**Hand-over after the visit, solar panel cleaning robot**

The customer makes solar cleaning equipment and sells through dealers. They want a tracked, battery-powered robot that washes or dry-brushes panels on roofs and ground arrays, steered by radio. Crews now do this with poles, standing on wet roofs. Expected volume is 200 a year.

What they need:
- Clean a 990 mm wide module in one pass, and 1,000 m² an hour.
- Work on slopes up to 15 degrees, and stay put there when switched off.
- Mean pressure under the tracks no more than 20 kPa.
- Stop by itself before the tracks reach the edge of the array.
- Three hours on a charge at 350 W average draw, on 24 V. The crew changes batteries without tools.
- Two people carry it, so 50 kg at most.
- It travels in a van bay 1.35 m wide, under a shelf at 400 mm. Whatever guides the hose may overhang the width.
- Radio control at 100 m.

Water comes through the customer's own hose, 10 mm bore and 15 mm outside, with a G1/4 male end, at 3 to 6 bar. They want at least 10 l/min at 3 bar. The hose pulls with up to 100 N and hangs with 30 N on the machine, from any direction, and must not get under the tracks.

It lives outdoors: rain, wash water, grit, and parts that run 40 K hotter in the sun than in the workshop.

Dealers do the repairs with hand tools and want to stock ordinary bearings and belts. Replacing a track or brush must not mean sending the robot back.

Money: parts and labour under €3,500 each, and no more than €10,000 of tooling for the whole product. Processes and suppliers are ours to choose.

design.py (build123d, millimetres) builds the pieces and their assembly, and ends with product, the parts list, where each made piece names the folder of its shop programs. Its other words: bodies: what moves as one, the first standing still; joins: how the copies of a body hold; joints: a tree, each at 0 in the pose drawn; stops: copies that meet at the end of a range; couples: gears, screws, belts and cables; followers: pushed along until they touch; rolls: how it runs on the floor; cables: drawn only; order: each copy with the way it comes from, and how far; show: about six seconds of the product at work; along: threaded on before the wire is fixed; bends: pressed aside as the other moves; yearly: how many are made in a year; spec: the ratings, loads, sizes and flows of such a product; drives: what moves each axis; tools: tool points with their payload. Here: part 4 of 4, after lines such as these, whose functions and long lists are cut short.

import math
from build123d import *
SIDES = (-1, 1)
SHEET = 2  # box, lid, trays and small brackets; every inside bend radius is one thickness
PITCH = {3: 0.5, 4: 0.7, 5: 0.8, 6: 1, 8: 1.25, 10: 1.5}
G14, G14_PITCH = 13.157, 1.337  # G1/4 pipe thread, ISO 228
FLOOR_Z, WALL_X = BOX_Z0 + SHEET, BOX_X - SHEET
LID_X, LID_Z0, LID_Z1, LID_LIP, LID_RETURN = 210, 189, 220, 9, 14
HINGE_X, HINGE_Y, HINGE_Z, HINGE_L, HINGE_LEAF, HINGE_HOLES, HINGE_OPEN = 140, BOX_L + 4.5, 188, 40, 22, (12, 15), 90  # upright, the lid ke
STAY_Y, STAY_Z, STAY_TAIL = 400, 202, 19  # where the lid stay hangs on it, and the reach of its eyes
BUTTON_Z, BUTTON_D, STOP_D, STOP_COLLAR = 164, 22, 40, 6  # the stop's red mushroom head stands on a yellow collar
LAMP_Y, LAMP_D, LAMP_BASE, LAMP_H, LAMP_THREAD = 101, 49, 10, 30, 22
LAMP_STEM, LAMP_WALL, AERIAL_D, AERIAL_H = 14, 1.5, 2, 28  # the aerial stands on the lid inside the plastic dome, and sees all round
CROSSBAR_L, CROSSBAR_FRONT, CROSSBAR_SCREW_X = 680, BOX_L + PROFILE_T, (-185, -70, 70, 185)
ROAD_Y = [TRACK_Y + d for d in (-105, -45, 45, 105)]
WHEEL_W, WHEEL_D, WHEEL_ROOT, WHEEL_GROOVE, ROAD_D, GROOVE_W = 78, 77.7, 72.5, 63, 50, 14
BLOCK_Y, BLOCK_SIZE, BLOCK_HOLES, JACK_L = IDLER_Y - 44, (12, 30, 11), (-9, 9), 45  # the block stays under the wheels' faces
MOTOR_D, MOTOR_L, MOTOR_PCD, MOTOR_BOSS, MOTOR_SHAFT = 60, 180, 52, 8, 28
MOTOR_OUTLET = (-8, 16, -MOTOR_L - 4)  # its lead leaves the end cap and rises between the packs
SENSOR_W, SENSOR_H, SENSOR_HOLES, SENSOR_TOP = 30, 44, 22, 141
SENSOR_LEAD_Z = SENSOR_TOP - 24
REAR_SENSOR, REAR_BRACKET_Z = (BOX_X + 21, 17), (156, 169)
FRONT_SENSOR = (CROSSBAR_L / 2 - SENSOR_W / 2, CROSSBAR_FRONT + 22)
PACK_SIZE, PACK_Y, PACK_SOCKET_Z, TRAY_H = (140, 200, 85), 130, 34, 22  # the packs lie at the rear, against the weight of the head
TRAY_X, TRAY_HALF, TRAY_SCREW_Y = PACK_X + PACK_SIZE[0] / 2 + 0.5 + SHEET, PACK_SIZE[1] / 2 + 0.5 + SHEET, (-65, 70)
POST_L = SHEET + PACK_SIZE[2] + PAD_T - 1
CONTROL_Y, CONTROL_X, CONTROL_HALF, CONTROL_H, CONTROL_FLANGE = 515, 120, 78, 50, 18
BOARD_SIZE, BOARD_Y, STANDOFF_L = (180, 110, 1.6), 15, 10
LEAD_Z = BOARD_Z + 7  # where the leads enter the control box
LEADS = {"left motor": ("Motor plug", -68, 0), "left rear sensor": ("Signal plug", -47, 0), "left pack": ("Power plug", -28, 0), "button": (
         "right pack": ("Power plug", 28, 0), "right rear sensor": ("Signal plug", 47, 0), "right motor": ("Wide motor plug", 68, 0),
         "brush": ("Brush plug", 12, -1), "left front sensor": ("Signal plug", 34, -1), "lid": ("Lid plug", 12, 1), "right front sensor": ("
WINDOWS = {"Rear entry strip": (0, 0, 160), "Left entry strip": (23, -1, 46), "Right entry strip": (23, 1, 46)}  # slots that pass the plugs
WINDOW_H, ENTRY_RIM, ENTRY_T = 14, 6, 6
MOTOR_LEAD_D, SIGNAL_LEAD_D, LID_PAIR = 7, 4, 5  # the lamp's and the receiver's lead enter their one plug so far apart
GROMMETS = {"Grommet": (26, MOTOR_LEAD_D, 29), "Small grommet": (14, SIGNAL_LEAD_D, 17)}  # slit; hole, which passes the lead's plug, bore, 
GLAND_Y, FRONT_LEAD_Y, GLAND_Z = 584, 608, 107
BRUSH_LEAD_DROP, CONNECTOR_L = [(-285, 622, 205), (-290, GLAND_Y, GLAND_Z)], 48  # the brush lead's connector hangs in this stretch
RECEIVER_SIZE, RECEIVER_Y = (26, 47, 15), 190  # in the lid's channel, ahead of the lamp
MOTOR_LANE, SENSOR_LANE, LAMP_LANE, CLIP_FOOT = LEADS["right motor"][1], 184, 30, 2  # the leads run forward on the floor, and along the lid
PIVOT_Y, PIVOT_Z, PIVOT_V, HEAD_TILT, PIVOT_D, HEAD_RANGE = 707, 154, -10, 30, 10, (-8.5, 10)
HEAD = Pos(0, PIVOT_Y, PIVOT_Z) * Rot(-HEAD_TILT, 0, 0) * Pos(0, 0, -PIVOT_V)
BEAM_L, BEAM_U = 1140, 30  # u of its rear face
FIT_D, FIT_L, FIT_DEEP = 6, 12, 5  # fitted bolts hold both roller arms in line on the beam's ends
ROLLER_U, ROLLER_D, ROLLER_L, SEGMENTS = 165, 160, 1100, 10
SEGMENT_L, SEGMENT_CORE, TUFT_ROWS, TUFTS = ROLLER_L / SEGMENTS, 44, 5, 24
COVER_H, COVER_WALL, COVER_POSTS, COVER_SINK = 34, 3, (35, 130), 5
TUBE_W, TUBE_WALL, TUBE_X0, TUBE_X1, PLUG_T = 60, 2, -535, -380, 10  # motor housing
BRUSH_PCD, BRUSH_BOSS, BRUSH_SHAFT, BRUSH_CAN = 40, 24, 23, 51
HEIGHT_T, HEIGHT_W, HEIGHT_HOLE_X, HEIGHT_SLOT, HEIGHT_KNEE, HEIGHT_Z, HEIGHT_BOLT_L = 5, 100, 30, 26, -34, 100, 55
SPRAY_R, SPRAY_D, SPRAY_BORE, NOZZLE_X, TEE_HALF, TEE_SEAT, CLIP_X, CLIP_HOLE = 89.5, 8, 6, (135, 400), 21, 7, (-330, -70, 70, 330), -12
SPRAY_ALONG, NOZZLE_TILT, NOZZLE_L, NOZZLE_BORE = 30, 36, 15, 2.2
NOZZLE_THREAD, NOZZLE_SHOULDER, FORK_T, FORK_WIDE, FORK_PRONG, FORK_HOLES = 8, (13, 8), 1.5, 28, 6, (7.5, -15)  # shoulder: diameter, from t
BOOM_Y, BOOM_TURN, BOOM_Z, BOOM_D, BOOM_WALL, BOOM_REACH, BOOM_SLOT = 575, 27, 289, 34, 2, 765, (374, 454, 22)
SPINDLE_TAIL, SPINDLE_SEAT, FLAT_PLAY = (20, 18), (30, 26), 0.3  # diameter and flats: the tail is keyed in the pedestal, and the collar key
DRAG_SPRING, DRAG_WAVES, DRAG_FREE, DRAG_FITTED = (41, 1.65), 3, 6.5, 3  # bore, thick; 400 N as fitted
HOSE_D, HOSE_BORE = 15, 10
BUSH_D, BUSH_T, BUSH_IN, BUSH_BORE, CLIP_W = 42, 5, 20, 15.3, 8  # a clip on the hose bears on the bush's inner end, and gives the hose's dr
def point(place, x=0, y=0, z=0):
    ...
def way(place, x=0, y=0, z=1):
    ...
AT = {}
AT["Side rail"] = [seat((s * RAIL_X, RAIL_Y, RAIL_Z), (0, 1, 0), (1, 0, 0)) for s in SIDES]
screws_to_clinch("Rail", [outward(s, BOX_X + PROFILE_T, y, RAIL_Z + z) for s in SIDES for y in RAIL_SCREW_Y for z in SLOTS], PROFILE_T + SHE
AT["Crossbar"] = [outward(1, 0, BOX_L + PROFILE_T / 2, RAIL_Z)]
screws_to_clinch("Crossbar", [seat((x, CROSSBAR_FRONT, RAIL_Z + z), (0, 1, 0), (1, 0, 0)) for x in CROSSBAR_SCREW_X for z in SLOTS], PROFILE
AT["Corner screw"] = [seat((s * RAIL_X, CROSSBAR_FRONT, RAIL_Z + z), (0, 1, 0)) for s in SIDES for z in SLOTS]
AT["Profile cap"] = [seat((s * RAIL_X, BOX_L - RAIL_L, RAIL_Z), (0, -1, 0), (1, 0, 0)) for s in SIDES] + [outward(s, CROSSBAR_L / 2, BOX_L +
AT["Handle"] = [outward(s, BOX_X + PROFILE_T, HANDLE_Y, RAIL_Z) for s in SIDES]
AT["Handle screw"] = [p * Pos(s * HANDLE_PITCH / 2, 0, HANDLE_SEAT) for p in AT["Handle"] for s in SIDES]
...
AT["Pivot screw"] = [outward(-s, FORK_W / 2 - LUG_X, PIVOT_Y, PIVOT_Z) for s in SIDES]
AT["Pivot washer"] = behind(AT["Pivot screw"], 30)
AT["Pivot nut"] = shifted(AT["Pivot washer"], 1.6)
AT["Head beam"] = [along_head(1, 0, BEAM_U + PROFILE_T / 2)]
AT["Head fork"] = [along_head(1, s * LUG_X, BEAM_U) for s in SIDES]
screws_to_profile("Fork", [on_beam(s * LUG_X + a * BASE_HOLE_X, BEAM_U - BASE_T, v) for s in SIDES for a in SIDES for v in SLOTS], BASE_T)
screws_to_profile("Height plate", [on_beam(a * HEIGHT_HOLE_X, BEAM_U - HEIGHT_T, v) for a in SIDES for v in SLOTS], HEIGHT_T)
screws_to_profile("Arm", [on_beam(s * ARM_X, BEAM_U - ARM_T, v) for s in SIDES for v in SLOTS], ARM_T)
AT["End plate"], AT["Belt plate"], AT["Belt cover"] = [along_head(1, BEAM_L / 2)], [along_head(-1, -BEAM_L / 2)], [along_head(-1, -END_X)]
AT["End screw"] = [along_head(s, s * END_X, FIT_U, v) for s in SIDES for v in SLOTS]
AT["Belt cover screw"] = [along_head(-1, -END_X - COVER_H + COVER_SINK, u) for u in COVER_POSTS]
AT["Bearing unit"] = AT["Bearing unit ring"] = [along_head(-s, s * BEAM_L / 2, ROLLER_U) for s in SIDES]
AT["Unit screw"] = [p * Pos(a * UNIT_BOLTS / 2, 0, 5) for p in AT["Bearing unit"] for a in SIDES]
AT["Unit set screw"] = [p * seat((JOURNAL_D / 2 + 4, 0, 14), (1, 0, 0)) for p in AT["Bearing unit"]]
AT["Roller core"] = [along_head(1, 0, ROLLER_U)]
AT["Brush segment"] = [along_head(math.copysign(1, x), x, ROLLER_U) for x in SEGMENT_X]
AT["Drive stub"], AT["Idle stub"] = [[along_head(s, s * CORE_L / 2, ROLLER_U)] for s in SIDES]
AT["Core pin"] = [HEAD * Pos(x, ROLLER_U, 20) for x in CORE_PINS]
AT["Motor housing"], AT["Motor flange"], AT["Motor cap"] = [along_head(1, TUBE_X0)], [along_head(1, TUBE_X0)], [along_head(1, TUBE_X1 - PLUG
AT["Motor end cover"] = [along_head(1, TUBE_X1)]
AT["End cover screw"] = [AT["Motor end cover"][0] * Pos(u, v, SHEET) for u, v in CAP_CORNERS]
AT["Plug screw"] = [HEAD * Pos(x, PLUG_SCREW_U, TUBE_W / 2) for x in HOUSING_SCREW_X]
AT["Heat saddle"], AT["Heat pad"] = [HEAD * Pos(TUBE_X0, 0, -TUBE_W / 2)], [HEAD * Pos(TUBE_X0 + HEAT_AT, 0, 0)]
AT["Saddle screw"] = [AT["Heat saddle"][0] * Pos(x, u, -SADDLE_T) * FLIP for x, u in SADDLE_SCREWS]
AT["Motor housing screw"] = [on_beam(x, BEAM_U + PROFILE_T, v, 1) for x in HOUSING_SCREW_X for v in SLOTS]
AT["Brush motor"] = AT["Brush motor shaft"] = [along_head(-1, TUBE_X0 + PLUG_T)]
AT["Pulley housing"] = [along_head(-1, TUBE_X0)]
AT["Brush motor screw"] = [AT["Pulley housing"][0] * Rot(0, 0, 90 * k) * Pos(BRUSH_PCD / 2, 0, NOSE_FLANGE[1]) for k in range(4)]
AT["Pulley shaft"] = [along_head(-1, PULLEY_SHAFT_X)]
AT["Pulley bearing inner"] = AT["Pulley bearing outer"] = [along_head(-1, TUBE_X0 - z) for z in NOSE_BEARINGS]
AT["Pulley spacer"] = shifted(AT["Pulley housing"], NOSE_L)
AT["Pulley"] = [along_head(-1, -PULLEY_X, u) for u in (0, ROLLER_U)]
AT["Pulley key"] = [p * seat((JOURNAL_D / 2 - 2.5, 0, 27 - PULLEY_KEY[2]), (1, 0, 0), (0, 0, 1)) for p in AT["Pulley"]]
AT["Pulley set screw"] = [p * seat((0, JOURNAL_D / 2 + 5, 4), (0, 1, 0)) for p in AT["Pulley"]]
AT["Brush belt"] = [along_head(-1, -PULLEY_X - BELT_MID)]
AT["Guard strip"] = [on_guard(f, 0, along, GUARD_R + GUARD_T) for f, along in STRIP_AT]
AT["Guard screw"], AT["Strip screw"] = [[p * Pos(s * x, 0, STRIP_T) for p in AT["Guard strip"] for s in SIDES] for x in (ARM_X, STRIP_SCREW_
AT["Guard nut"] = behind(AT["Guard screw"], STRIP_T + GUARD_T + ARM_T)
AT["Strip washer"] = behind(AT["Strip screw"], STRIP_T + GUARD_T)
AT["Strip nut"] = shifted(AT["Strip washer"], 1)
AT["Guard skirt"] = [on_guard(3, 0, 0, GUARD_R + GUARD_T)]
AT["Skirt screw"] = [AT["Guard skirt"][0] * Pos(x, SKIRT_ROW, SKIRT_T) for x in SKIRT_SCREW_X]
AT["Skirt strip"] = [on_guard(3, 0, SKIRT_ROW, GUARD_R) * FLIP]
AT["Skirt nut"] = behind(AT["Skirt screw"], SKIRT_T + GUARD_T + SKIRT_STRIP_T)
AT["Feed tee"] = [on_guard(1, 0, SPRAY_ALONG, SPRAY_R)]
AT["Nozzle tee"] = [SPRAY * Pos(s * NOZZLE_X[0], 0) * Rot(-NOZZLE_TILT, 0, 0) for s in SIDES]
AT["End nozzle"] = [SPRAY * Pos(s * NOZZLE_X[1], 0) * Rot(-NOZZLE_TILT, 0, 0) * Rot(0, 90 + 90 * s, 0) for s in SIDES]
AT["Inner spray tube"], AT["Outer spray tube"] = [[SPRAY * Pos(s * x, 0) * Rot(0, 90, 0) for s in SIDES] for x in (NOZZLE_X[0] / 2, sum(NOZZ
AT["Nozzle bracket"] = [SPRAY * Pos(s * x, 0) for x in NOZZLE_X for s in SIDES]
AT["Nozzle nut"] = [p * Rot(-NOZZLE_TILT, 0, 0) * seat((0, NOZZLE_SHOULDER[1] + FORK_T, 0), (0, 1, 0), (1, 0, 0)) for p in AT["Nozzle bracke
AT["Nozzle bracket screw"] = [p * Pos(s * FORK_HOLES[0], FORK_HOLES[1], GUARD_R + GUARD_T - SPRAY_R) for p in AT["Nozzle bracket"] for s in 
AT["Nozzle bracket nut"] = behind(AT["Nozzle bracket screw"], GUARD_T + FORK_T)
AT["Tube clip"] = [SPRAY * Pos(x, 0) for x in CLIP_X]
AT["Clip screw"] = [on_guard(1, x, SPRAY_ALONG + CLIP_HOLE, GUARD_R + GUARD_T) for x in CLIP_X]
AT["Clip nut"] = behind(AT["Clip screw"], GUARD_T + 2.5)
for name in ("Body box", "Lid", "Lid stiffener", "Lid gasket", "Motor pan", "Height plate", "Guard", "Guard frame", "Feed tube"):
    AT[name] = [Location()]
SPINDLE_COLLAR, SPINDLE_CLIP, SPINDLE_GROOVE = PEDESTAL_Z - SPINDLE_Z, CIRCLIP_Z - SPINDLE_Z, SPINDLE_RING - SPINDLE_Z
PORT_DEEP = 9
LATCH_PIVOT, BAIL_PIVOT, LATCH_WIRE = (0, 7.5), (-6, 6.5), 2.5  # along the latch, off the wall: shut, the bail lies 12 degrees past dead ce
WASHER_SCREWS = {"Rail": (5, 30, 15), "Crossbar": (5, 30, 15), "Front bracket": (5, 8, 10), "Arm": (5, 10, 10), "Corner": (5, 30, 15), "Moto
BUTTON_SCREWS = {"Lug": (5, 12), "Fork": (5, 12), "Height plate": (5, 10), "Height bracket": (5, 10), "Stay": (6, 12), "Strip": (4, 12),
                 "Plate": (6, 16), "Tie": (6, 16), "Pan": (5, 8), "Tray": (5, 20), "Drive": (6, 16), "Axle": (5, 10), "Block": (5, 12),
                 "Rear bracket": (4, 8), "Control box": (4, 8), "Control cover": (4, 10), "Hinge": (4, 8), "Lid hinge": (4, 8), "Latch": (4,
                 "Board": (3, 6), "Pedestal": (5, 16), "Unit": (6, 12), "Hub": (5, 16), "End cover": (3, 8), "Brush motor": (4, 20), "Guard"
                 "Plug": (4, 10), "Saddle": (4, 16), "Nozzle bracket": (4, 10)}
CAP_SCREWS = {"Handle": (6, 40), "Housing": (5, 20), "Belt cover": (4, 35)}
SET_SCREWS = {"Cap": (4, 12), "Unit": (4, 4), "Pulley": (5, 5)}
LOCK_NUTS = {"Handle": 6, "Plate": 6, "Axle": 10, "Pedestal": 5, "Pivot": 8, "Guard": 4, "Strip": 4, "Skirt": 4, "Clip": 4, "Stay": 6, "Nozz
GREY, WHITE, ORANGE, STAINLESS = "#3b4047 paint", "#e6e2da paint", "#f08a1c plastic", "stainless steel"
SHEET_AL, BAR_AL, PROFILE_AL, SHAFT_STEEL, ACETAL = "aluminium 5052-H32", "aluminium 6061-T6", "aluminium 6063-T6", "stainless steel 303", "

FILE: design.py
MADE = [(SHEET_AL, GREY, ["Body box", "Motor pan", "Rear sensor bracket", "Front sensor bracket", "Height plate", "Pedestal", "Motor end cover"]),
        (SHEET_AL, WHITE, ["Lid", "Guard frame"]),
        (SHEET_AL, "aluminium", ["Battery tray", "Battery strap", "Control box", "Control cover", "Lid stiffener", "Nozzle bracket"]),
        (BAR_AL, GREY, ["Side plate", "Boom hub", "Boom tube", "Head lug", "Head fork", "End plate", "Belt plate", "Motor flange", "Motor cap"]),
        (BAR_AL, "aluminium", ["Cross tie", "Tension block", "Drive housing", "Wheel hub", "Pulley housing", "Wheel sleeve", "Heat saddle"]),
        (PROFILE_AL, GREY, ["Side rail", "Crossbar", "Head beam", "Motor housing"]),
        (PROFILE_AL, WHITE, ["Guard strip", "Skirt strip"]),
        (PROFILE_AL, "aluminium", ["Roller core", "Pack divider"]),
        (SHAFT_STEEL, STAINLESS, ["Drive shaft", "Shaft spacer", "Wheel axle", "Spindle", "Spindle sleeve", "Pulley shaft", "Drive stub", "Idle stub", "Idler axle"]),
        ("stainless steel 304", STAINLESS, ["Height bracket", "Drag washer"]),
        ("brass C360", "brass", ["Swivel cap"]),
        (ACETAL, "white plastic", ["Drive wheel", "Idler wheel", "Road wheel", "Boom bush"]),
        ("PA12", "#3b4047 plastic", ["Belt cover"]),
        ("PC", "clear", ["Guard"]),
        ("silicone", "clear", ["Guard skirt"]),
        ("foam", "black foam", ["Lid gasket", "Strap pad", "Control gasket"]),
        ("FR4", "green plastic", ["Control board"])]
PIECES = {name: {"folder": name.lower().replace(" ", "_"), "material": material, "finish": finish} for material, finish, names in MADE for name in names}


def thread(d, start, end, male=False, pitch=None):
    return {"male": male, "d": d, "pitch": pitch or PITCH[d], "from": list(start), "to": list(end)}


def tapped(d, points, z0, z1):
    return [thread(d, (x, y, z0), (x, y, z1)) for x, y in points]


def on_circle(d, start):
    return [(d / 2 * math.cos(math.radians(start + 90 * k)), d / 2 * math.sin(math.radians(start + 90 * k))) for k in range(4)]


def buy(what, material, parts, **more):
    """Lists the parts of a bought unit: name: (finish, grams, threads ...)."""
    for name, (finish, grams, *threads) in parts.items():
        PIECES[name] = {"bought": what, "material": material, "finish": finish, "grams": grams, **more, **({"threads": threads} if threads else {})}


def axial(d, pitch, z0, z1, male=False):
    return thread(d, (0, 0, z0), (0, 0, z1), male, pitch)


buy("rubber track: endless timing belt T10, 70 wide, 1050 long, 105 teeth, notched K13 guide, rubber back cut into diamonds", "rubber", {"Track": ("black rubber", 950)}, flexible=True)
buy("planetary gear motor 24 V 100 W, gearbox 34:1, 88 rpm, 8 N m, IP65, with power-off brake and Hall encoder", "steel",
    {"Track motor": ("black paint", 1850, *tapped(5, on_circle(MOTOR_PCD, 45), 0, -12)), "Track motor shaft": ("steel", 50)})
buy("brushless planetary gear motor 24 V 150 W, gearbox 6:1, 500 rpm, 2.4 N m, IP65, built-in driver with 12 A limit and thermal cut-back", "steel",
    {"Brush motor": ("black paint", 1250, *tapped(4, on_circle(BRUSH_PCD, 0), 0, -9)), "Brush motor shaft": ("steel", 32)})
buy("thermal gap pad 38 x 80 x 3, soft silicone, 3 W/m K, self-adhesive", "silicone", {"Heat pad": ("#8d9096 plastic", 24)})
buy("friction ring 49 x 38 x 2, moulded brake lining", "phenolic laminate", {"Drag pad": ("#4a4038 plastic", 3)})
buy(f"nested wave spring 49 x 41, three turns of 0.55, stainless, {DRAG_FREE} free, 400 N at {DRAG_FITTED}", "stainless spring steel 301", {"Drag spring": (STAINLESS, 7)}, flexible=True)
buy("sealing washer 32 x 48 x 1.5, EPDM foam", "foam", {"Cap gasket": ("black foam", 0.3)})
buy("roller brush segment 160 x 110, nylon bristles, hub 107.5 long, square bore 25", "nylon bristles", {"Brush segment": ("#e4e2d8 plastic", 220)})
buy("timing pulley HTD 5M, 24 teeth, 15 mm belt, bore 12, keyway", "aluminium", {"Pulley": ("aluminium", 59, thread(5, (0, 13.5, 4), (0, 6, 4)))})
buy("timing belt round-tooth 5 mm, 15 wide, endless, 450 long, 90 teeth", "rubber", {"Brush belt": ("black rubber", 23)}, flexible=True)
buy("oval flanged bearing unit SKFL001, stainless, shaft 12, bolts 48 apart", STAINLESS, {"Bearing unit": (STAINLESS, 55), "Bearing unit ring": (STAINLESS, 20, thread(4, (9.5, 0, 14), (6, 0, 14)))})
buy("bridge handle, glass-filled nylon, holes 132 apart", "PA6-GF30", {"Handle": (ORANGE, 75)})
buy("end cap for profile 20 x 40, with ribbed pegs", "PA6", {"Profile cap": ("black plastic", 2)})
buy("ultrasonic distance sensor 5 V 10 mA, 30 to 400 mm, IP67", "ABS", {"Edge sensor": ("#30343a plastic", 40, *tapped(3, [(a * SENSOR_HOLES / 2, b * SENSOR_HOLES / 2) for a in SIDES for b in SIDES], 0, -8))})
buy("lithium-ion battery pack 24 V 26 Ah, 40 A, with protection circuit (BMS) and thermistor, XT60 socket", "ABS", {"Battery pack": ("#2b5fa8 plastic", 3500)})
buy("XT60 cable plug, keyed, 30 A", "PA6", {"Pack plug": ("yellow plastic", 6)})
buy("XT60PW board socket with its cable plug, keyed, 30 A", "PA6", {"Power plug": ("yellow plastic", 10)})
buy("Mini-Fit Jr board socket, 8 poles, with its cable plug, keyed, 9 A a pole", "PA6", {"Motor plug": ("white plastic", 7)})
buy("Mini-Fit Jr board socket, 10 poles, with its cable plug, keyed, 9 A a pole", "PA6", {"Wide motor plug": ("white plastic", 8)})
buy("Mega-Fit board socket, 4 poles, with its cable plug, keyed, 23 A a pole", "PA6", {"Brush plug": ("black plastic", 8)})
buy("Micro-Fit board socket, 6 poles, with its cable plug, keyed, 5 A a pole", "PA6", {"Lid plug": ("black plastic", 2)})
buy("JST VH board socket, 2 poles, with its cable plug, keyed, 10 A", "PA6", {"Button plug": ("white plastic", 1)})
buy("JST XH board socket, 4 poles, with its cable plug, keyed, 3 A", "PA6", {"Signal plug": ("white plastic", 1)})
buy("radio receiver 2.4 GHz, 5 V 50 mA, serial output, potted, IP67, quarter-wave aerial on a coaxial lead", "ABS", {"Receiver": ("black plastic", 15)})
for name, (hole, bore, _) in GROMMETS.items():
    buy(f"slit rubber grommet, hole {hole}, bore {bore}, panel 2, EPDM", "rubber EPDM", {name: ("black rubber", round(hole / 8))}, flexible=True)
for name, (_, _, length) in WINDOWS.items():
    buy(f"cable entry strip, slit EPDM foam, self-adhesive, for a slot {length} x {WINDOW_H}", "foam", {name: ("black foam", round(length / 40))})
for name, d in (("Motor lead clip", MOTOR_LEAD_D), ("Sensor lead clip", SIGNAL_LEAD_D), ("Lamp lead clip", SIGNAL_LEAD_D), ("Receiver lead clip", SIGNAL_LEAD_D)):
    buy(f"self-adhesive cable clip {d} mm, nylon", "PA6", {name: ("black plastic", 1)})
buy("inline cable connector, 2 poles of 20 A and 2 signal poles, keyed, IP67, both halves screwed together", "PA6", {"Brush connector": ("black plastic", 14)})
buy("swaged eye M6 of a wire rope lanyard 1.5 x 407, stainless, 1.3 kN", STAINLESS, {"Stay eye": (STAINLESS, 1.7)})
buy("bead of polyurethane seam sealant, white", "rubber", {"Lid corner seal": ("#e6e2da plastic", 1)})
buy("bead of polyurethane seam sealant, grey", "rubber", {"Box corner seal": ("#3b4047 plastic", 1)})
buy("bead of polyurethane seam sealant, light grey", "rubber", {"Control corner seal": ("#a9acb0 plastic", 0.5)})
for name, (d, length, washer) in WASHER_SCREWS.items():
    buy(f"button head screw M{d} x {length} with captive ribbed washer {washer} x 1, stainless", STAINLESS, {f"{name} screw": (STAINLESS, round(1 + length / 6), axial(d, PITCH[d], 0, 1 - length, True))})
buy("cable gland M16 x 1.5, nylon, cable 4 to 8, IP68", "PA6", {"Gland": ("black plastic", 6, axial(16, 1.5, 0, -8, True))})
buy("lock nut M16 x 1.5 for a cable gland, nylon", "PA6", {"Gland nut": ("black plastic", 2, axial(16, 1.5, 0, 5))})
buy("emergency stop button 22 mm, red mushroom head 40 on a yellow collar, latching, turned to release, contact forced open, 24 V 5 A, IP67", "PA6",
    {"Power button": ("yellow plastic", 30, axial(BUTTON_D, 1, 0, -16, True)), "Stop head": ("red plastic", 15), "Power button nut": ("black plastic", 3, axial(BUTTON_D, 1, 0, 3))})
buy("LED dome signal lamp 50 mm, red, 24 V 2 W, IP65, hollow stem", "PC",
    {"Lamp base": ("#30343a plastic", 35, axial(LAMP_THREAD, 1.5, 0, -LAMP_STEM, True)), "Lamp dome": ("#d8d6cc plastic", 20), "Lamp nut": ("black plastic", 3, axial(LAMP_THREAD, 1.5, 0, 5))})
buy(f"friction hinge 40 x 44, stainless, 2 N m, stops at {HINGE_OPEN} degrees", STAINLESS, {"Hinge fixed leaf": (STAINLESS, 22), "Hinge lid leaf": (STAINLESS, 19)})
buy("toggle latch 60 x 20, wire bail, side ears, stainless, 500 N", STAINLESS, {"Latch base": (STAINLESS, 8), "Latch lever": (STAINLESS, 7), "Latch bail": (STAINLESS, 3)})
buy("catch plate for toggle latch 60, stainless", STAINLESS, {"Catch plate": (STAINLESS, 3)})
buy("radio handset 2.4 GHz, two sticks, display, 150 m", "ABS",
    {"Handset case": ("#dcdcda plastic", 330), "Handset gimbal": ("black plastic", 15), "Handset stick": ("aluminium", 2), "Handset keypad": ("#4aa6d8 plastic", 3), "Handset display": ("#66756f plastic", 15),
     "Handset badge": ("#4c5563 plastic", 2), "Handset knob": ("black plastic", 2), "Handset switches": ("#55585c plastic", 4)})
buy("water hose, braided PVC, 10 x 15, 15 bar", "PVC", {"Hose": ("#f39c1e plastic", 105)}, flexible=True, tube=HOSE_D)
buy("short hose tail G1/4 male for 10 mm hose, brass, with thread sealant", "brass", {"Hose barb": ("brass", 22, axial(G14, G14_PITCH, 0, -8, True))})
buy("full-bore quick coupling without valves, tail for 10 mm hose to G1/4 female, bore 7.5, brass, 15 bar", "brass", {"Hose inlet": ("brass", 70, axial(G14, G14_PITCH, 0, PORT_DEEP))})
buy("hose clip 12 to 16, stainless", STAINLESS, {"Hose clip": (STAINLESS, 8)})
buy("spiral hose guard 15 x 35, nylon", "PA6", {"Hose guard": ("#e8d2b0 plastic", 3)}, flexible=True)
buy("push-in elbow G1/4 with its sealing ring, 8 mm tube", "PBT", {"Feed elbow": ("black plastic", 18, axial(G14, G14_PITCH, 0, -7, True))})
buy("push-in tee, 8 mm tube", "PBT", {"Feed tee": ("black plastic", 10)})
# The four nozzles pass 18 l/min with 6 bar at the inlet, of which 2.5 reach them; 13 l/min at 1.3 bar from a 3 bar supply
SNOUT = thread(NOZZLE_THREAD, (0, NOZZLE_SHOULDER[1], 0), (0, NOZZLE_L, 0), True, 1)
buy("push-in tee with 120 degree flat fan nozzle, 8 mm tube, bulkhead M8 x 1, 5 l/min at 3 bar", "PBT", {"Nozzle tee": ("black plastic", 14, SNOUT)})
buy("push-in end with 120 degree flat fan nozzle, 8 mm tube, bulkhead M8 x 1, 5 l/min at 3 bar", "PBT", {"End nozzle": ("black plastic", 11, SNOUT)})
buy("polyurethane tube 8 x 5.7, 10 bar, least bend radius 24, cut to 437", "TPU", {"Feed tube": ("black plastic", 13)}, flexible=True, tube=SPRAY_D)
buy("nylon tube 8 x 6, cut to 121", "PA12", {"Inner spray tube": ("#dfe0dc plastic", 3)})
buy("nylon tube 8 x 6, cut to 251", "PA12", {"Outer spray tube": ("#dfe0dc plastic", 6)})
buy("tube clip 8 mm, nylon, hole 4.5", "PA6", {"Tube clip": ("black plastic", 1)})
buy("shaft seal 20 x 32 x 5, NBR", "rubber NBR", {"Shaft seal": ("black rubber", 4)})
buy("parallel key DIN6885 B 5 x 5 x 28", STAINLESS, {"Wheel key": (STAINLESS, 5)})
buy("parallel key DIN6885 A 4 x 4 x 20", STAINLESS, {"Pulley key": (STAINLESS, 2)})
buy("slotted spring pin ISO 8752 5 x 40, stainless", STAINLESS, {"Core pin": (STAINLESS, 4)})
buy("slotted spring pin ISO 8752 3 x 6, stainless", STAINLESS, {"Bush pin": (STAINLESS, 0.2)})
buy("shaft circlip DIN 471 20 x 1.2, groove 19 x 1.3, stainless", STAINLESS, {"Spindle circlip": (STAINLESS, 1)}, flexible=True)
buy("knurled thumb screw M5 x 8, high type, knob 25", "PA6", {"Strap screw": ("black plastic", 9, axial(5, 0.8, 0, -8, True))})
buy(f"hexagon spacer bolt M5 x {POST_L}, male and female, aluminium", "aluminium", {"Strap post": ("aluminium", 13, axial(5, 0.8, 0, -6, True), axial(5, 0.8, POST_L, POST_L - 10))})
buy("spacer 4.3 x 8 x 2, aluminium", "aluminium", {"Cover spacer": ("aluminium", 0.2)})
buy("spacer ring 12 x 15 x 1.5, stainless", STAINLESS, {"Pulley spacer": (STAINLESS, 0.7)})
buy("shoulder screw 6 x 12, M5, ISO 7379, stainless", STAINLESS, {"End screw": (STAINLESS, 6, axial(5, 0.8, -FIT_L, -FIT_L - 9.5, True))})
buy("shoulder screw 10 x 30, M8, ISO 7379, stainless", STAINLESS, {"Pivot screw": (STAINLESS, 32, axial(8, 1.25, -30, -43, True))})
buy("large washer ISO 7093 M6, 18 x 1.6, stainless", STAINLESS, {"Drive washer": (STAINLESS, 3)})
buy("large washer ISO 7093 M5, 15 x 1, stainless", STAINLESS, {"Axle washer": (STAINLESS, 1)})
buy("large washer ISO 7093 M4, 12 x 1, stainless", STAINLESS, {"Strip washer": (STAINLESS, 1)})

buy("slot nut with sprung ball for profile 20, slot 6, M5, stainless", STAINLESS, {name: (STAINLESS, 2.5, axial(5, 0.8, 1.3, -3.1)) for name in AT if name.endswith("slot nut")})
STANDARD = {**{f"{name} screw": f"ISO7380 M{d}x{length}" for name, (d, length) in BUTTON_SCREWS.items()},
            **{f"{name} screw": f"ISO4762 M{d}x{length}" for name, (d, length) in CAP_SCREWS.items()},
            **{f"{name} set screw": f"ISO4026 M{d}x{length}" for name, (d, length) in SET_SCREWS.items()},
            **{f"{name} nut": f"ISO10511 M{d}" for name, d in LOCK_NUTS.items()},
            **{f"{name} clinch nut": f"CLINCH M{d}" for name, (d, _) in BUTTON_SCREWS.items() if f"{name} clinch nut" in AT},
            **{f"{name} bearing {ring}": f"BEARING {size}-2RS C3" for name, size in (("Wheel", 6901), ("Pulley", 6801), ("Drive", 6002), ("Swivel", 6804)) for ring in ("inner", "outer")},
            **{f"{name} clinch nut": "CLINCH M5" for name in ("Strap", "Rail", "Crossbar")},
            "Standoff": f"STANDOFF M3x{STANDOFF_L}", "Spindle nut": "ISO4035 M20x1.5", "Pivot washer": "ISO7089 M8",
            "Axle nut washer": "ISO7089 M10", "Height weld nut": "ISO4032 M8", "Jack screw": f"ISO4017 M5x{JACK_L}", "Jack nut": "ISO4032 M5", "Nozzle nut": "ISO4035 M8x1",
            "Height bolt": f"ISO4017 M8x{HEIGHT_BOLT_L}", "Height nut": "ISO4035 M8"}
PIECES.update({name: {"bought": what, "material": STAINLESS, "finish": STAINLESS} for name, what in STANDARD.items()})
PIECES["Swivel O-ring"] = {"bought": "ORING 12x2", "material": "rubber EPDM"}
PIECES["Spindle"]["threads"] = [axial(SPINDLE_TAIL[0], 1.5, 0, SPINDLE_COLLAR - 2.5, True), axial(G14, G14_PITCH, 0, PORT_DEEP)]


# ---- What moves, and how it goes together

def every(*names):
    return [f"{name}-{k + 1}" for name in names for k in range(len(AT[name]))]


def share(k, n, *names):
    """The k-th of n equal shares of these pieces' copies."""
    return [copy for name in names for copy in every(name)[k * len(AT[name]) // n:(k + 1) * len(AT[name]) // n]]


def place_of(copy):
    name, k = copy.rsplit("-", 1)
    return AT[name][int(k) - 1]


def fit(copies, travel=30, x=0, y=0, z=1):
    """Steps that bring copies in along a direction of their own, one step for each direction."""
    steps = {}
    for copy in copies:
        steps.setdefault(tuple(way(place_of(copy), x, y, z)), []).append(copy)
    return [{"put": put, "from": list(direction), "travel": travel} for direction, put in steps.items()]


def fit_inside(copies, travel=30):
    """The same for copies that reach their wall from inside the box: down past the rim, then across."""
    return [{"put": step["put"], "path": [[c * travel for c in step["from"]], [0, 8, 0], [0, 0, 110]]} if step["from"][2] == 0 else step for step in fit(copies, travel)]


def put(copies, direction, travel):
    return [{"put": copies, "from": list(direction), "travel": travel}]


def group(name, first, steps, direction, travel):
    return [{"group": name, "steps": [{"put": first}, *steps]}, *put(["@" + name], direction, travel)]


def hinge(name, on, at, axis, **more):
    return {"name": name, "type": "hinge", "on": on, "moves": name, "at": list(at), "axis": list(axis), **more}


HANDS = ("left", "right")
UP, DOWN, AHEAD, ASTERN, LEFT, RIGHT = (0, 0, 1), (0, 0, -1), (0, 1, 0), (0, -1, 0), (-1, 0, 0), (1, 0, 0)
HEAD_U, HEAD_V, UNDER_GUARD = way(HEAD, 0, 1, 0), way(HEAD), way(AT["Feed tee"][0], z=-1)
WHEELS = dict(zip([f"{hand} idler" for hand in HANDS] + [f"{hand} road wheel {k + 1}" for hand in HANDS for k in range(len(ROAD_Y))], every("Idler wheel", "Road wheel")))
HANDSET_PARTS = every(*[name for name in AT if name.startswith("Handset")])
SPRAY_BAR = ["Feed tee", "Nozzle tee", "End nozzle", "Inner spray tube", "Outer spray tube", "Tube clip", "Nozzle bracket", "Nozzle nut"]
BODIES = {"chassis": every("Body box"),
          **{f"{hand} drive": share(k, 2, "Drive wheel", "Wheel hub", "Hub screw", "Track motor shaft", "Drive shaft", "Drive bearing inner", "Shaft spacer", "Wheel key", "Drive washer", "Drive screw") for k, hand in enumerate(HANDS)},
          **{name: [wheel] + share(k, len(WHEELS), "Wheel sleeve", "Wheel bearing outer") for k, (name, wheel) in enumerate(WHEELS.items())},
          "height bolt": every("Height bolt"), "height lock nut": every("Height nut"),
          "head": every("Head beam", "Head fork", "Fork screw", "Fork slot nut", "Pivot screw", "Pivot washer", "Pivot nut", "Height plate", "Height plate screw", "Height plate slot nut", "End plate", "Belt plate",
                        "End screw", "Belt cover", "Belt cover screw", "Bearing unit", "Unit screw", "Motor housing", "Motor flange", "Motor cap", "Motor housing screw", "Brush motor", "Brush motor screw",
                        "Motor end cover", "End cover screw", "Plug screw", "Heat saddle", "Heat pad", "Saddle screw",
                        "Pulley housing", "Pulley bearing outer", "Brush belt", "Guard frame", "Arm screw", "Arm slot nut", "Guard", "Guard strip", "Guard screw", "Guard nut", "Strip screw", "Strip washer", "Strip nut",
                        "Guard skirt", "Skirt strip", "Skirt screw", "Skirt nut", *SPRAY_BAR, "Clip screw", "Clip nut", "Nozzle bracket screw", "Nozzle bracket nut", "Feed tube") + ["Gland-2"],
          "brush motor": every("Pulley shaft", "Brush motor shaft", "Pulley bearing inner", "Pulley spacer") + share(0, 2, "Pulley", "Pulley key", "Pulley set screw"),
          "roller": every("Roller core", "Brush segment", "Drive stub", "Idle stub", "Core pin", "Bearing unit ring", "Unit set screw") + share(1, 2, "Pulley", "Pulley key", "Pulley set screw"),
          "lid": every("Lid", "Lid gasket", "Hinge lid leaf", "Lid hinge screw", "Lid hinge clinch nut", "Catch plate", "Catch screw", "Catch clinch nut", "Lamp base", "Lamp dome", "Lamp nut", "Pedestal", "Lid stiffener",
                       "Lid corner seal", "Lamp lead clip", "Receiver", "Receiver lead clip", "Stay screw", "Stay nut",
                       "Pedestal screw", "Pedestal nut", "Spindle", "Spindle nut", "Feed elbow", "Swivel bearing inner", "Spindle sleeve", "Spindle circlip", "Swivel O-ring", "Drag washer", "Drag spring") + ["Stay eye-2"],
          "boom": every("Boom hub", "Boom tube", "Boom bush", "Bush pin", "Swivel bearing outer", "Swivel cap", "Cap set screw", "Hose", "Hose barb", "Hose inlet", "Hose clip", "Hose guard", "Drag pad", "Cap gasket"),
          **{f"{hand} {part}": share(k, 2, piece) for k, hand in enumerate(HANDS) for part, piece in (("latch", "Latch lever"), ("bail", "Latch bail"))},
          "handset": HANDSET_PARTS}

# The height bolt sets the brush from 24 mm clear of the glass to 20 mm into it; it can be backed off further, and the head then lies on its bristles
UNLATCHED = {f"{hand} latch": 60 for hand in HANDS}
JOINTS = [*[hinge(f"{hand} drive", "chassis", point(AT["Drive wheel"][k]), LEFT) for k, hand in enumerate(HANDS)],
          *[hinge(name, "chassis", point(place_of(wheel)), LEFT) for name, wheel in WHEELS.items()],
          {**hinge("height bolt", "chassis", point(AT["Height bolt"][0]), AHEAD), "type": "screw", "pitch": PITCH[8], "range": [-2250, 2520], "after": {"height lock nut": 2880},
           "holds_by": ["Height nut-1", "Height bracket-1"]},
          {**hinge("height lock nut", "height bolt", point(AT["Height nut"][0]), ASTERN), "type": "screw", "pitch": PITCH[8], "range": [0, 2880]},
          hinge("head", "chassis", (0, PIVOT_Y, PIVOT_Z), RIGHT, range=list(HEAD_RANGE)),
          hinge("brush motor", "head", point(AT["Pulley"][0]), RIGHT),
          hinge("roller", "head", point(AT["Roller core"][0]), RIGHT),
          *[hinge(f"{hand} latch", "chassis", point(p, LATCH_PIVOT[0], 0, LATCH_PIVOT[1]), way(p, 0, 1, 0), range=[0, 130], holds_by=[f"Latch bail-{k + 1}", f"Catch plate-{k + 1}"])
            for k, (hand, p) in enumerate(zip(HANDS, AT["Latch base"]))],
          *[hinge(f"{hand} bail", f"{hand} latch", point(p, BAIL_PIVOT[0], 0, BAIL_PIVOT[1]), way(p, 0, -1, 0), range=[0, 170]) for hand, p in zip(HANDS, AT["Latch base"])],
          hinge("lid", "chassis", (0, HINGE_Y, HINGE_Z), LEFT, range=[0, HINGE_OPEN], after=UNLATCHED, holds_by="hand"),
          hinge("boom", "lid", (0, BOOM_Y, BOOM_Z), UP, holds_by=["Drag pad-1", "Drag washer-1"]),
          {**hinge("handset", "lid", point(HANDSET), UP), "type": "slide", "range": [0, 150], "loose": True}]

COUPLES = [*[{"follows": name, "drive": f"{hand} drive", "between": [wheel, f"Drive wheel-{k + 1}"], "belt": f"Track-{k + 1}"} for k, hand in enumerate(HANDS) for name, wheel in WHEELS.items() if name.startswith(hand)],
           {"follows": "roller", "drive": "brush motor", "between": ["Pulley-2", "Pulley-1"], "belt": "Brush belt-1"}]


def join(kind, first, second):
    """Joins each copy of the first to its share of the second, or to the only one."""
    return [[copy, second[k * len(second) // len(first)], kind] for k, copy in enumerate(first)]


BOX_CLINCH = every(*[f"{name} clinch nut" for name in ("Rail", "Crossbar", "Pan", "Tray", "Strap", "Rear bracket", "Control box", "Hinge", "Latch")])
LID_CLINCH = every("Lid hinge clinch nut", "Catch clinch nut")

# Drive screws, set screws and the spindle nut are fitted with thread locker, which has no join of its own
# A board socket and the plug in it are one piece, of which only the socket is soldered; the receiver sits on foam tape
JOINS = [*join("press", BOX_CLINCH, ["Body box-1"]), *join("press", LID_CLINCH, ["Lid-1"]), *join("press", every("Control cover clinch nut", "Standoff"), ["Control box-1"]),
         *join("press", every("Profile cap"), every("Side rail") + 2 * ["Crossbar-1"]),
         *join("press", every("Wheel bearing outer"), every("Wheel sleeve")), *join("press", every("Wheel sleeve"), every("Idler wheel", "Road wheel")),
         *join("press", every("Drive bearing outer"), every("Drive housing")), *join("press", every("Shaft seal"), every("Drive housing")),
         *join("press", every("Swivel bearing outer"), ["Boom hub-1"]), *join("press", every("Pulley bearing outer"), ["Pulley housing-1"]), *join("press", 2 * ["Bush pin-1"], ["Boom tube-1", "Boom bush-1"]),
         *join("press", every("Core pin"), ["Drive stub-1", *(SEGMENTS - 2) * ["Roller core-1"], "Idle stub-1"]), *join("press", every("Pack plug"), every("Battery pack")),
         *join("solder", every(*PLUGS), ["Control board-1"]), ["Boom tube-1", "Boom hub-1", "weld"], ["Height weld nut-1", "Height bracket-1", "weld"],
         *join("glue", every("Lid stiffener", "Lid corner seal"), ["Lid-1"]), *join("glue", every("Lamp lead clip", "Receiver", "Receiver lead clip"), ["Lid stiffener-1"]), *join("glue", every(*WINDOWS, "Control corner seal"), ["Control box-1"]),
         *join("glue", every("Box corner seal", "Motor lead clip", "Sensor lead clip"), ["Body box-1"]),
         ["Lid gasket-1", "Lid-1", "glue"], ["Strap pad-1", "Battery strap-1", "glue"],
         ["Control gasket-1", "Control cover-1", "glue"], ["Heat pad-1", "Heat saddle-1", "glue"], ["Drag pad-1", "Boom hub-1", "glue"], ["Feed tube-1", "Feed tee-1", "press"],
         *join("press", every("Hose barb", "Hose inlet"), ["Hose-1"]), *join("clamp", every("Hose clip", "Hose guard"), ["Hose-1"]),
         *join("press", every("Inner spray tube"), ["Feed tee-1"]), *join("press", every("Inner spray tube"), every("Nozzle tee")),
         *join("press", every("Outer spray tube"), every("Nozzle tee")), *join("press", every("Outer spray tube"), every("End nozzle")),
         *[[f"Tube clip-{k + 1}", tube, "clamp"] for k, tube in enumerate(("Outer spray tube-1", "Inner spray tube-1", "Inner spray tube-2", "Outer spray tube-2"))]]


def slotted(*names):
    """Slot nuts go into their profile before it is mounted."""
    return [copy for name in names for copy in every(name + " slot nut")]


def drive_steps(k):
    """One side's gear motor, and its shaft in the bearing housing."""
    def own(*names):
        return share(k, 2, *names)
    out = (SIDES[k], 0, 0)
    inner, outer = zip(own("Drive bearing inner"), own("Drive bearing outer"))
    housing = [*fit(inner, 40, z=-1), *fit(own("Drive shaft"), 110, z=-1), *fit(own("Shaft spacer")[:1], 70), *fit(outer, 60), *fit(own("Shaft spacer")[1:], 50), *fit(own("Shaft seal"), 50), *fit(own("Wheel key"), 10)]
    return [*fit(own("Track motor", "Track motor shaft"), 30, z=-1), *group(f"{HANDS[k]} drive housing", own("Drive housing"), housing, out, 30)]


def wheel_steps(k, name):
    near, far = zip(share(k, len(WHEELS), "Wheel bearing inner"), share(k, len(WHEELS), "Wheel bearing outer"))
    out = way(place_of(WHEELS[name]))
    sleeve = group(name + " sleeve", share(k, len(WHEELS), "Wheel sleeve"), [*fit(near, 10, z=-1), *fit(far, 10)], [-c for c in out], WHEEL_W + 5)
    return group(name + " with bearings", [WHEELS[name]], sleeve, out, WHEEL_W + 5)


def spray_steps(k):
    def own(name):
        return share(k, 2, name)
    out, clips = (SIDES[k], 0, 0), own("Tube clip")[::SIDES[k]]
    return [step for copies in (own("Inner spray tube"), clips[:1], own("Nozzle tee"), own("Outer spray tube"), clips[1:], own("End nozzle")) for step in put(copies, out, 90)]


# Tracks and brush belt are endless and are slipped over their wheels
CHASSIS_STEPS = [
    {"put": ["Body box-1"]}, {"put": every("Box corner seal"), "in_place": "poured"}, *fit_inside(BOX_CLINCH), *fit(every(*GROMMETS), 6), *fit(every("Motor lead clip", "Sensor lead clip"), 110),
    *put(["Side plate-1"], LEFT, 20), *put(every("Cross tie"), DOWN, 60), *put(["Side plate-2"], RIGHT, 20), *fit(every("Plate screw", "Tie screw")), *fit(["Stay eye-1"], 15), *fit(every("Plate nut"), 15),
    *[step for k, hand in enumerate(HANDS) for step in group(f"{hand} rail", share(k, 2, "Side rail"), fit([f"Profile cap-{k + 1}"], 10), (SIDES[k], 0, 0), 20)],
    *fit(every("Rail screw"), 35),
    *group("crossbar", ["Crossbar-1"], [*put(slotted("Front bracket", "Lug", "Height bracket"), RIGHT, CROSSBAR_L), *fit(every("Profile cap")[2:], 10)], AHEAD, 20),
    *fit(every("Crossbar screw", "Corner screw"), 35), *fit(every("Handle"), 10), *fit(every("Handle screw"), 70), *fit(every("Handle nut"), 15),
    *drive_steps(0), *drive_steps(1), *fit(every("Housing screw"), 60),
    *[step for k, hand in enumerate(HANDS) for step in group(f"{hand} wheel with hub", share(k, 2, "Drive wheel"), [*fit(share(k, 2, "Wheel hub"), WHEEL_W, z=-1), *fit(share(k, 2, "Hub screw"), WHEEL_W)], (SIDES[k], 0, 0), WHEEL_W)],
    *fit(every("Drive washer"), 10), *fit(every("Drive screw"), 20),
    *fit(every("Idler axle", "Wheel axle")), *fit(every("Axle nut washer"), 20), *fit(every("Axle nut"), 20),
    *[step for k, hand in enumerate(HANDS) for step in group(f"{hand} tensioner", share(k, 2, "Jack screw"), [*put(share(k, 2, "Jack nut"), AHEAD, JACK_L), *put(share(k, 2, "Tension block"), AHEAD, JACK_L)], (SIDES[k], 0, 0), 110)],
    *fit(every("Block screw"), 20),
    *[step for k, name in enumerate(WHEELS) for step in wheel_steps(k, name)], *fit(every("Axle washer"), 10), *fit(every("Axle screw"), 15),
    {"put": ["Track-1"], "in_place": "wound"}, {"put": ["Track-2"], "in_place": "wound"},
    *put(["Motor pan-1"], DOWN, 80), *fit(every("Pan screw"), 10),
    *fit(every("Rear sensor bracket"), 10, x=1, z=0), *fit(every("Rear bracket screw"), 10), *fit(every("Front sensor bracket"), 30), *fit(every("Front bracket screw"), 10),
    *fit(every("Edge sensor"), 10, z=-1), *fit(every("Sensor screw"), 10),
    *put(["Battery tray-1"], UP, 110), *put(every("Pack divider"), UP, 110), *fit(every("Tray screw", "Strap post"), 110),
    *fit(every("Power button", "Stop head"), 40), *fit(every("Power button nut"), 40), *fit(["Gland-1"], 10), *fit(every("Gland nut"), 10),
    *group("control box", ["Control box-1"], [{"put": every("Control corner seal"), "in_place": "poured"}, *fit(every("Control cover clinch nut"), 6), *fit(every("Standoff"), 15, z=-1), *fit(every(*WINDOWS), 6)], UP, 110), *fit(every("Control box screw"), 110),
    *group("control board", ["Control board-1"], put(every(*PLUGS), UP, 10), UP, 110), *fit(every("Board screw"), 100), *fit(every("Cover spacer"), 60),
    *group("control cover", ["Control cover-1"], put(["Control gasket-1"], DOWN, 20), UP, 70), *fit(every("Control cover screw"), 60),
    *put(every("Battery pack"), UP, 110), *fit(every("Pack plug"), 12),
    *group("battery strap", ["Battery strap-1"], put(["Strap pad-1"], DOWN, 10), UP, 110), *fit(every("Strap screw"), 110),
    *fit(every("Head lug"), 10, x=1, z=0), *fit(every("Lug screw"), 15),
    *group("height stop", ["Height bolt-1"], [*put(["Height nut-1"], AHEAD, HEIGHT_BOLT_L), *group("height bracket", ["Height bracket-1"], fit(["Height weld nut-1"], 10), AHEAD, HEIGHT_BOLT_L)], AHEAD, 20), *fit(every("Height bracket screw"), 15)]

SWIVEL_BEARINGS = list(zip(every("Swivel bearing inner"), every("Swivel bearing outer")))
# The hub is closed on its spindle by the circlip, without load, and turned foot upward. Washer, spring and pedestal then drop on, and the spindle's nut squeezes the spring.
SWIVEL_STEPS = [*fit(["Boom tube-1"], 20, x=1, z=0), *fit(SWIVEL_BEARINGS[0], 15, z=-1), *fit(["Spindle sleeve-1"], 50), *fit(SWIVEL_BEARINGS[1], 25), *fit(["Drag pad-1"], 10, z=-1),
                *fit(["Spindle-1"], 70, z=-1), *fit(["Spindle circlip-1"], 25), *[step for copy in every("Drag washer", "Drag spring", "Pedestal") for step in put([copy], DOWN, 25)],
                *fit(["Spindle nut-1"], 20), *fit(["Feed elbow-1"], 20)]
LID_STEPS = [
    {"put": every("Lid corner seal"), "in_place": "poured"}, *fit(LID_CLINCH, 6), *put(["Lid stiffener-1"], DOWN, 35), *fit(every("Lamp lead clip", "Receiver", "Receiver lead clip"), 35),
    *fit(["Stay screw-1"], 15), *fit(["Stay eye-2"], 15), *fit(["Stay nut-1"], 15), *fit(every("Catch plate"), 10), *fit(every("Catch screw"), 10), *fit(every("Lamp base", "Lamp dome"), 20), *fit(every("Lamp nut"), 20),
    *group("swivel", ["Boom hub-1"], SWIVEL_STEPS, UP, 20), *fit(every("Pedestal screw"), 50), *fit(every("Pedestal nut"), 15), *put(["Lid gasket-1"], DOWN, 10),
    *fit(["Swivel O-ring-1"], 15), *fit(["Cap gasket-1"], 10), *fit(["Swivel cap-1"], 20), *fit(["Cap set screw-1"], 20), *fit(["Hose barb-1"], 15),
    {"put": ["Hose-1"], "in_place": "threaded"}, *fit(["Hose clip-3"], BUSH_IN + CLIP_W + 2), *fit(["Boom bush-1"], BUSH_IN + 2), *fit(["Bush pin-1"], 10),
    {"put": ["Hose guard-1"], "in_place": "wound"}, *fit(every("Hose clip")[:2], 25), *fit(["Hose inlet-1"], 35, z=-1)]

PULLEY_BEARINGS = list(zip(every("Pulley bearing inner"), every("Pulley bearing outer")))
NOSE_STEPS = [*fit(PULLEY_BEARINGS[0], 40, z=-1), *fit(["Pulley shaft-1"], 90, z=-1), *fit(PULLEY_BEARINGS[1], 40)]
# The belt goes on slack, with its pulleys. The motor is then drawn back in its slots, and its screws tightened with a hex key from the gap beside the belt plate.
# Only then does the saddle go on, with heat paste under its rim.
HEAD_STEPS = [
    *put(slotted("Fork", "Height plate", "Arm"), RIGHT, BEAM_L), *fit(every("Head fork"), 10, x=-1, z=0), *fit(every("Fork screw"), 15),
    *put(["Height plate-1"], way(HEAD, 0, -1, 0), 10), *fit(every("Height plate screw"), 15),
    *group("brush drive", ["Motor flange-1"], [*fit(every("Brush motor", "Brush motor shaft"), 40, z=-1), *group("pulley housing", ["Pulley housing-1"], NOSE_STEPS, LEFT, 30), *fit(every("Brush motor screw"), 40),
                                               *put(["Motor housing-1"], RIGHT, 170), *put(["Motor cap-1"], RIGHT, 15), *fit(every("Plug screw"), 15), *fit(["Motor end cover-1"], 10),
                                               *fit(every("End cover screw") + ["Gland-2"], 15)], way(HEAD, 0, -1, 0), 10), *fit(every("Motor housing screw"), 35),
    *group("roller", ["Roller core-1"], [*[step for k, segment in enumerate(every("Brush segment")) for step in put([segment], RIGHT, ROLLER_L - k * SEGMENT_L + 5)],
                                         *fit(every("Drive stub", "Idle stub"), 40), *fit(every("Core pin"), 110)], HEAD_U, 20),
    *group("belt plate", ["Belt plate-1"], [*fit(share(0, 2, "Bearing unit", "Bearing unit ring"), 10), *fit(share(0, 2, "Unit screw"), 15),
                                            *fit(["Unit set screw-1"], 10)], LEFT, 60),
    *group("end plate", ["End plate-1"], [*fit(share(1, 2, "Bearing unit", "Bearing unit ring"), 10), *fit(share(1, 2, "Unit screw"), 15), *fit(["Unit set screw-2"], 10)], RIGHT, 25),
    *fit(every("End screw"), 25), *fit(["Pulley spacer-1"], 35), *fit(every("Pulley key"), 10),
    *group("belt drive", ["Pulley-1"], [{"put": ["Pulley-2"], "from": HEAD_U, "travel": 10}, {"put": ["Brush belt-1"], "in_place": "wound"}], LEFT, 30), *fit(every("Pulley set screw"), 15),
    *group("saddle", ["Heat saddle-1"], fit(["Heat pad-1"], 15), way(HEAD, z=-1), 20), *fit(every("Saddle screw"), 20),
    *put(["Belt cover-1"], LEFT, COVER_H), *fit(every("Belt cover screw"), 40),
    *group("guard", ["Guard-1"], [*put(["Guard frame-1"], UNDER_GUARD, 25), *fit(every("Guard strip"), 10), *fit(every("Guard screw", "Strip screw"), 20), *fit(every("Strip washer"), 15), *fit(every("Guard nut", "Strip nut"), 15),
                                  *fit(every("Guard skirt", "Skirt strip"), 10), *fit(every("Skirt screw"), 15), *fit(every("Skirt nut"), 15),
                                  *group("spray bar", ["Feed tee-1"], [*spray_steps(0), *spray_steps(1), *put(every("Nozzle bracket"), way(AT["Nozzle tee"][0]), 15), *fit(every("Nozzle nut"), 10)], UNDER_GUARD, 25),
                                  *fit(every("Clip screw", "Nozzle bracket screw"), 15), *fit(every("Clip nut", "Nozzle bracket nut"), 15)], HEAD_V, 120),
    *fit(every("Arm screw"), 15)]

ORDER = [*CHASSIS_STEPS, *group("lid", ["Lid-1"], LID_STEPS, UP, 30), *fit(every("Hinge fixed leaf", "Hinge lid leaf"), 8), *fit(every("Hinge screw", "Lid hinge screw"), 10),
         {"put": every("Latch base", "Latch lever", "Latch bail"), "path": [[0, 0, 4], [0, -20, 0]]}, *fit(every("Latch screw"), 15),
         *group("head", ["Head beam-1"], HEAD_STEPS, AHEAD, 60), *fit(every("Pivot screw"), 50), *fit(every("Pivot washer"), 15), *fit(every("Pivot nut"), 15),
         {"put": ["Feed tube-1"], "in_place": "threaded"}, *put(["Brush connector-1"], LEFT, 20), *put(HANDSET_PARTS, UP, 10)]


# ---- Electrics
# 24 V: each 26 Ah pack (20 to 29 V) -> its lead and XT60 plug -> its own 30 A blade fuse -> its own relay (30 A) -> the motor rail, and on through a fuse for each motor.
# The controller reads both packs and the rail. A rail that is live at the start shows a welded relay, and nothing is driven. Otherwise it fills the rail through 10 ohms (2.9 A at most, 0.1 s)
# and closes the relay of the fuller pack across 1.5 V; the second closes only within 0.5 V of it. With the relays open, neither pack reaches the other or a loose plug.
# Control 24 V, 1.5 A: from each pack through a 3 A fuse and a diode -> power button (button lead) -> relay coils, precharge, 5 V converter, brakes and lamp. Pressing the button cuts every drive and lets the brakes fall. Once it is released, the controller drives nothing until the handset's start key is pressed.
# 5 V, 1 A: step-down converter -> microcontroller with its crystal, receiver (receiver lead, serial input; it lies under the lid, and its aerial stands in the lamp's dome), four edge sensors (sensor leads, trigger and echo) and both Hall encoders.
# Track motors, 5.2 A rated: a 7.5 A fuse and a bridge each, which a shunt, amplifier and comparator cut pulse by pulse at 9 A. Its upper gates are pulled up by followers and held by capacitors,
# and 20 and 50 microseconds of dead time lie between an upper switch and the one under it. The motors freewheel on 20 A Schottky diodes that lie on the power copper (1.3 W at the rating, 3 W stalled).
# A diode in each level shifter's collector keeps the 5 V off the rail while the relays are open.
# The motor lead also carries the brake (24 V 0.3 A, low-side switch) and the encoder (5 V, two inputs).
# Brush motor, 6.6 A rated, held to 12 A by its own driver: a 10 A fuse, speed output and alarm input; brush lead with its inline connector.
# It loses 31 W at its rating, which heat pad, saddle, housing and beam shed at 40 K. Lamp, 24 V 0.1 A: low-side switch, lamp lead.
# A plug fits only sockets that are wired like its own: packs XT60, left track Mini-Fit 8, right track Mini-Fit 10 (two poles empty), brush Mega-Fit 4, lamp and receiver together Micro-Fit 6, button VH 2, edge sensors XH 4.
# The handset runs on its own cells and has no lead.

def cable(d, corners, bodies="chassis", finish="black rubber"):
    """A cable through corners, rounded from five diameters away where its straights allow; bodies: what carries each straight."""
    corners = [Vector(c) for c in corners]
    through = []
    for k, (a, b) in enumerate(zip(corners, corners[1:])):
        body = bodies if isinstance(bodies, str) else bodies[k]
        length, heading = (b - a).length, (b - a).normalized()
        first, last = k == 0, k == len(corners) - 2
        reach = min(5 * d, length if first or last else length / 2)
        spots = sorted({0 if first else reach, length if last else length - reach})
        through += [[body, [round(c, 1) for c in a + heading * s], [round(c, 3) for c in heading]] for s in spots]
    return {"d": d, "finish": finish, "through": through}


def to_plug(lead, run_in):
    """The last corners of a lead: square on to its window in the control box, and on to its plug."""
    plug, *where = LEADS[lead]
    return [point(at_edge(*where, CONTROL_X, CONTROL_HALF + BOARD_Y, LEAD_Z), z=run_in), point(at_edge(*where, BOARD_SIZE[0] / 2, BOARD_SIZE[1] / 2, LEAD_Z), z=PLUGS[plug][3])]


WAY_Y, GAP_END = CONTROL_Y - CONTROL_HALF - 24, PACK_Y + TRAY_HALF + 18  # the leads leave the gap between the packs, and run across behind the control box
MOTOR_LANE_Z, SENSOR_LANE_Z, LAMP_LANE_Z = FLOOR_Z + CLIP_FOOT + MOTOR_LEAD_D / 2, FLOOR_Z + CLIP_FOOT + SIGNAL_LEAD_D / 2, STIFFENER_Z - CLIP_FOOT - SIGNAL_LEAD_D / 2
CABLES = []
for k, (hand, s) in enumerate(zip(HANDS, SIDES)):
    socket, outlet, gap_z = point(AT["Pack plug"][k], z=14), point(AT["Track motor"][k], *MOTOR_OUTLET), 132 + 7 * s
    pack_lead = [socket, (socket[0], socket[1] + 80, socket[2]), *to_plug(f"{hand} pack", 20)]
    CABLES += [*[cable(3.6, [(x + shift, y, z) for x, y, z in pack_lead], finish=f"{colour} plastic") for shift, colour in ((-1.9, "red"), (1.9, "black"))],
               cable(MOTOR_LEAD_D, [outlet, (0, *outlet[1:]), (0, outlet[1], gap_z), (0, GAP_END, gap_z), (s * MOTOR_LANE, GAP_END + 35, MOTOR_LANE_Z + 8), (s * MOTOR_LANE, GAP_END + 65, MOTOR_LANE_Z),
                                    (s * MOTOR_LANE, WAY_Y - 30, MOTOR_LANE_Z), *to_plug(f"{hand} motor", 24)]),
               cable(SIGNAL_LEAD_D, [(s * (REAR_SENSOR[0] - SENSOR_W / 2), REAR_SENSOR[1], SENSOR_LEAD_Z), (s * SENSOR_LANE, REAR_SENSOR[1], SENSOR_LEAD_Z), (s * SENSOR_LANE, 70, SENSOR_LANE_Z),
                                     (s * SENSOR_LANE, WAY_Y - 12, SENSOR_LANE_Z), (s * 47, WAY_Y - 12, SENSOR_LANE_Z), *to_plug(f"{hand} rear sensor", 14)]),
               cable(SIGNAL_LEAD_D, [(s * (FRONT_SENSOR[0] - SENSOR_W / 2), FRONT_SENSOR[1], SENSOR_LEAD_Z), (s * 280, FRONT_SENSOR[1], GLAND_Z), (s * 237, FRONT_SENSOR[1], GLAND_Z),
                                     (s * 237, FRONT_LEAD_Y, GLAND_Z), (s * 165, FRONT_LEAD_Y, GLAND_Z), *to_plug(f"{hand} front sensor", 30)])]
BRUSH_GLAND = AT["Gland"][1]

RECEIVER_ENDS, STEM_Z, UNDER_STEM = [(0, RECEIVER_Y + s * RECEIVER_SIZE[1] / 2, LAMP_LANE_Z) for s in SIDES], LID_Z1 - LAMP_STEM, 192
LAMP_END, RECEIVER_END = [[(x, y + s * LID_PAIR / 2, z) for x, y, z in to_plug("lid", 55 + 6 * s)] for s in SIDES[::-1]]
CABLES += [cable(SIGNAL_LEAD_D, [(0, 37, BUTTON_Z), (0, GAP_END, BUTTON_Z), (0, 392, 120), *to_plug("button", 18)]),
           cable(AERIAL_D, [RECEIVER_ENDS[0], (0, LAMP_Y + 45, LAMP_LANE_Z), (0, LAMP_Y + 20, UNDER_STEM), (0, LAMP_Y, UNDER_STEM), (0, LAMP_Y, LID_Z1 + AERIAL_H)], "lid"),
           # The loops of these two let the lid open
           cable(SIGNAL_LEAD_D, [RECEIVER_ENDS[1], (0, 525, LAMP_LANE_Z), (-30, 595, 178), (110, 612, 168), (170, 596, 158), *RECEIVER_END], ["lid"] + ["chassis"] * 5),
           cable(SIGNAL_LEAD_D, [(6, LAMP_Y, STEM_Z), (6, LAMP_Y, UNDER_STEM), (LAMP_LANE, LAMP_Y + 45, LAMP_LANE_Z), (LAMP_LANE, 525, LAMP_LANE_Z), (0, 590, 166), (110, 604, 158), (190, 590, 148), *LAMP_END],
                 ["lid"] * 3 + ["chassis"] * 5),
           cable(1.5, [point(AT["Stay eye"][1], STAY_TAIL, 0, 2), (-70, 552, 165), (-190, 552, 150), point(AT["Stay eye"][0], STAY_TAIL, 0, 2)], ["lid", "chassis", "chassis"], STAINLESS),  # the lid stay
           cable(MOTOR_LEAD_D, [point(BRUSH_GLAND, z=-PLUG_T - SHEET - 5), point(BRUSH_GLAND, z=55), (-228, 672, 190), *BRUSH_LEAD_DROP, (-175, GLAND_Y, GLAND_Z), *to_plug("brush", 30)], ["head"] + ["chassis"] * 6)]

product = {
    "name": "Tracked solar panel cleaning robot",
    "yearly": 200,
    "pieces": PIECES,
    "bodies": BODIES,
    "joins": JOINS,
    "joints": JOINTS,
    "stops": [{"joint": "lid", "at": HINGE_OPEN, "between": ["Hinge lid leaf-1", "Hinge fixed leaf-1"]}],
    "couples": COUPLES,
    # As the lid opens, the elbow takes the feed tube's end down; the tube bows at a radius of 30 or more and runs on under the swivel
    "bends": [["Feed tube-1", copy] for copy in every("Feed elbow", "Pedestal", "Lid", "Boom hub", "Swivel cap")],
    "followers": [{"joint": "head", "between": ["Height plate-1", "Height bolt-1"], "toward": -1},
                  *[{"joint": f"{hand} bail", "between": share(k, 2, "Latch bail", "Catch plate", "Catch screw") + ["Body box-1", "Lid-1"], "toward": -1} for k, hand in enumerate(HANDS)]],
    "drives": [*[{"joint": f"{hand} drive", "by": share(k, 2, "Track motor", "Track motor shaft"), "rated": 8, "peak": 13.5, "speed": 528, "brake": True} for k, hand in enumerate(HANDS)],
               {"joint": "brush motor", "by": every("Brush motor", "Brush motor shaft"), "rated": 2.4, "peak": 3.7, "speed": 3000}],
    "tools": [{"on": "Roller core-1", "at": point(AT["Roller core"][0]), "payload_kg": 0}],
    "rolls": {"along": list(AHEAD), "wheels": [[f"{hand} drive", f"Drive wheel-{k + 1}"] for k, hand in enumerate(HANDS)]},
    "cables": CABLES,
    "order": ORDER,
    "show": [{"move": {"roll": 300, "brush motor": 1440, "boom": -27}, "seconds": 2, "steady": True},
             {"move": {"roll": 600, "brush motor": 2880, "boom": -70}, "seconds": 2, "steady": True},
             {"move": {"roll": 0, "brush motor": 4320, "boom": 0}, "seconds": 2, "steady": True}],
    "spec": {"grams": 36000, "size": [1190, None, 350], "volts": 24, "watts": 350, "run_hours": 3,
             "loads": [{"on": "Boom tube-1", "newtons": 100, "way": way(AT["Boom bush"][0]), "at": point(AT["Boom bush"][0])},  # the hose's drag, and its weight
                       {"on": "Boom tube-1", "newtons": 30, "way": list(DOWN), "at": point(AT["Boom bush"][0])}],
             "flows": [{"of": "water", "bar": 6, "in": point(AT["Hose inlet"][0], z=3), "out": point(nozzle, y=NOZZLE_L - 2), "bore": 2} for nozzle in AT["Nozzle tee"] + AT["End nozzle"]]},
}
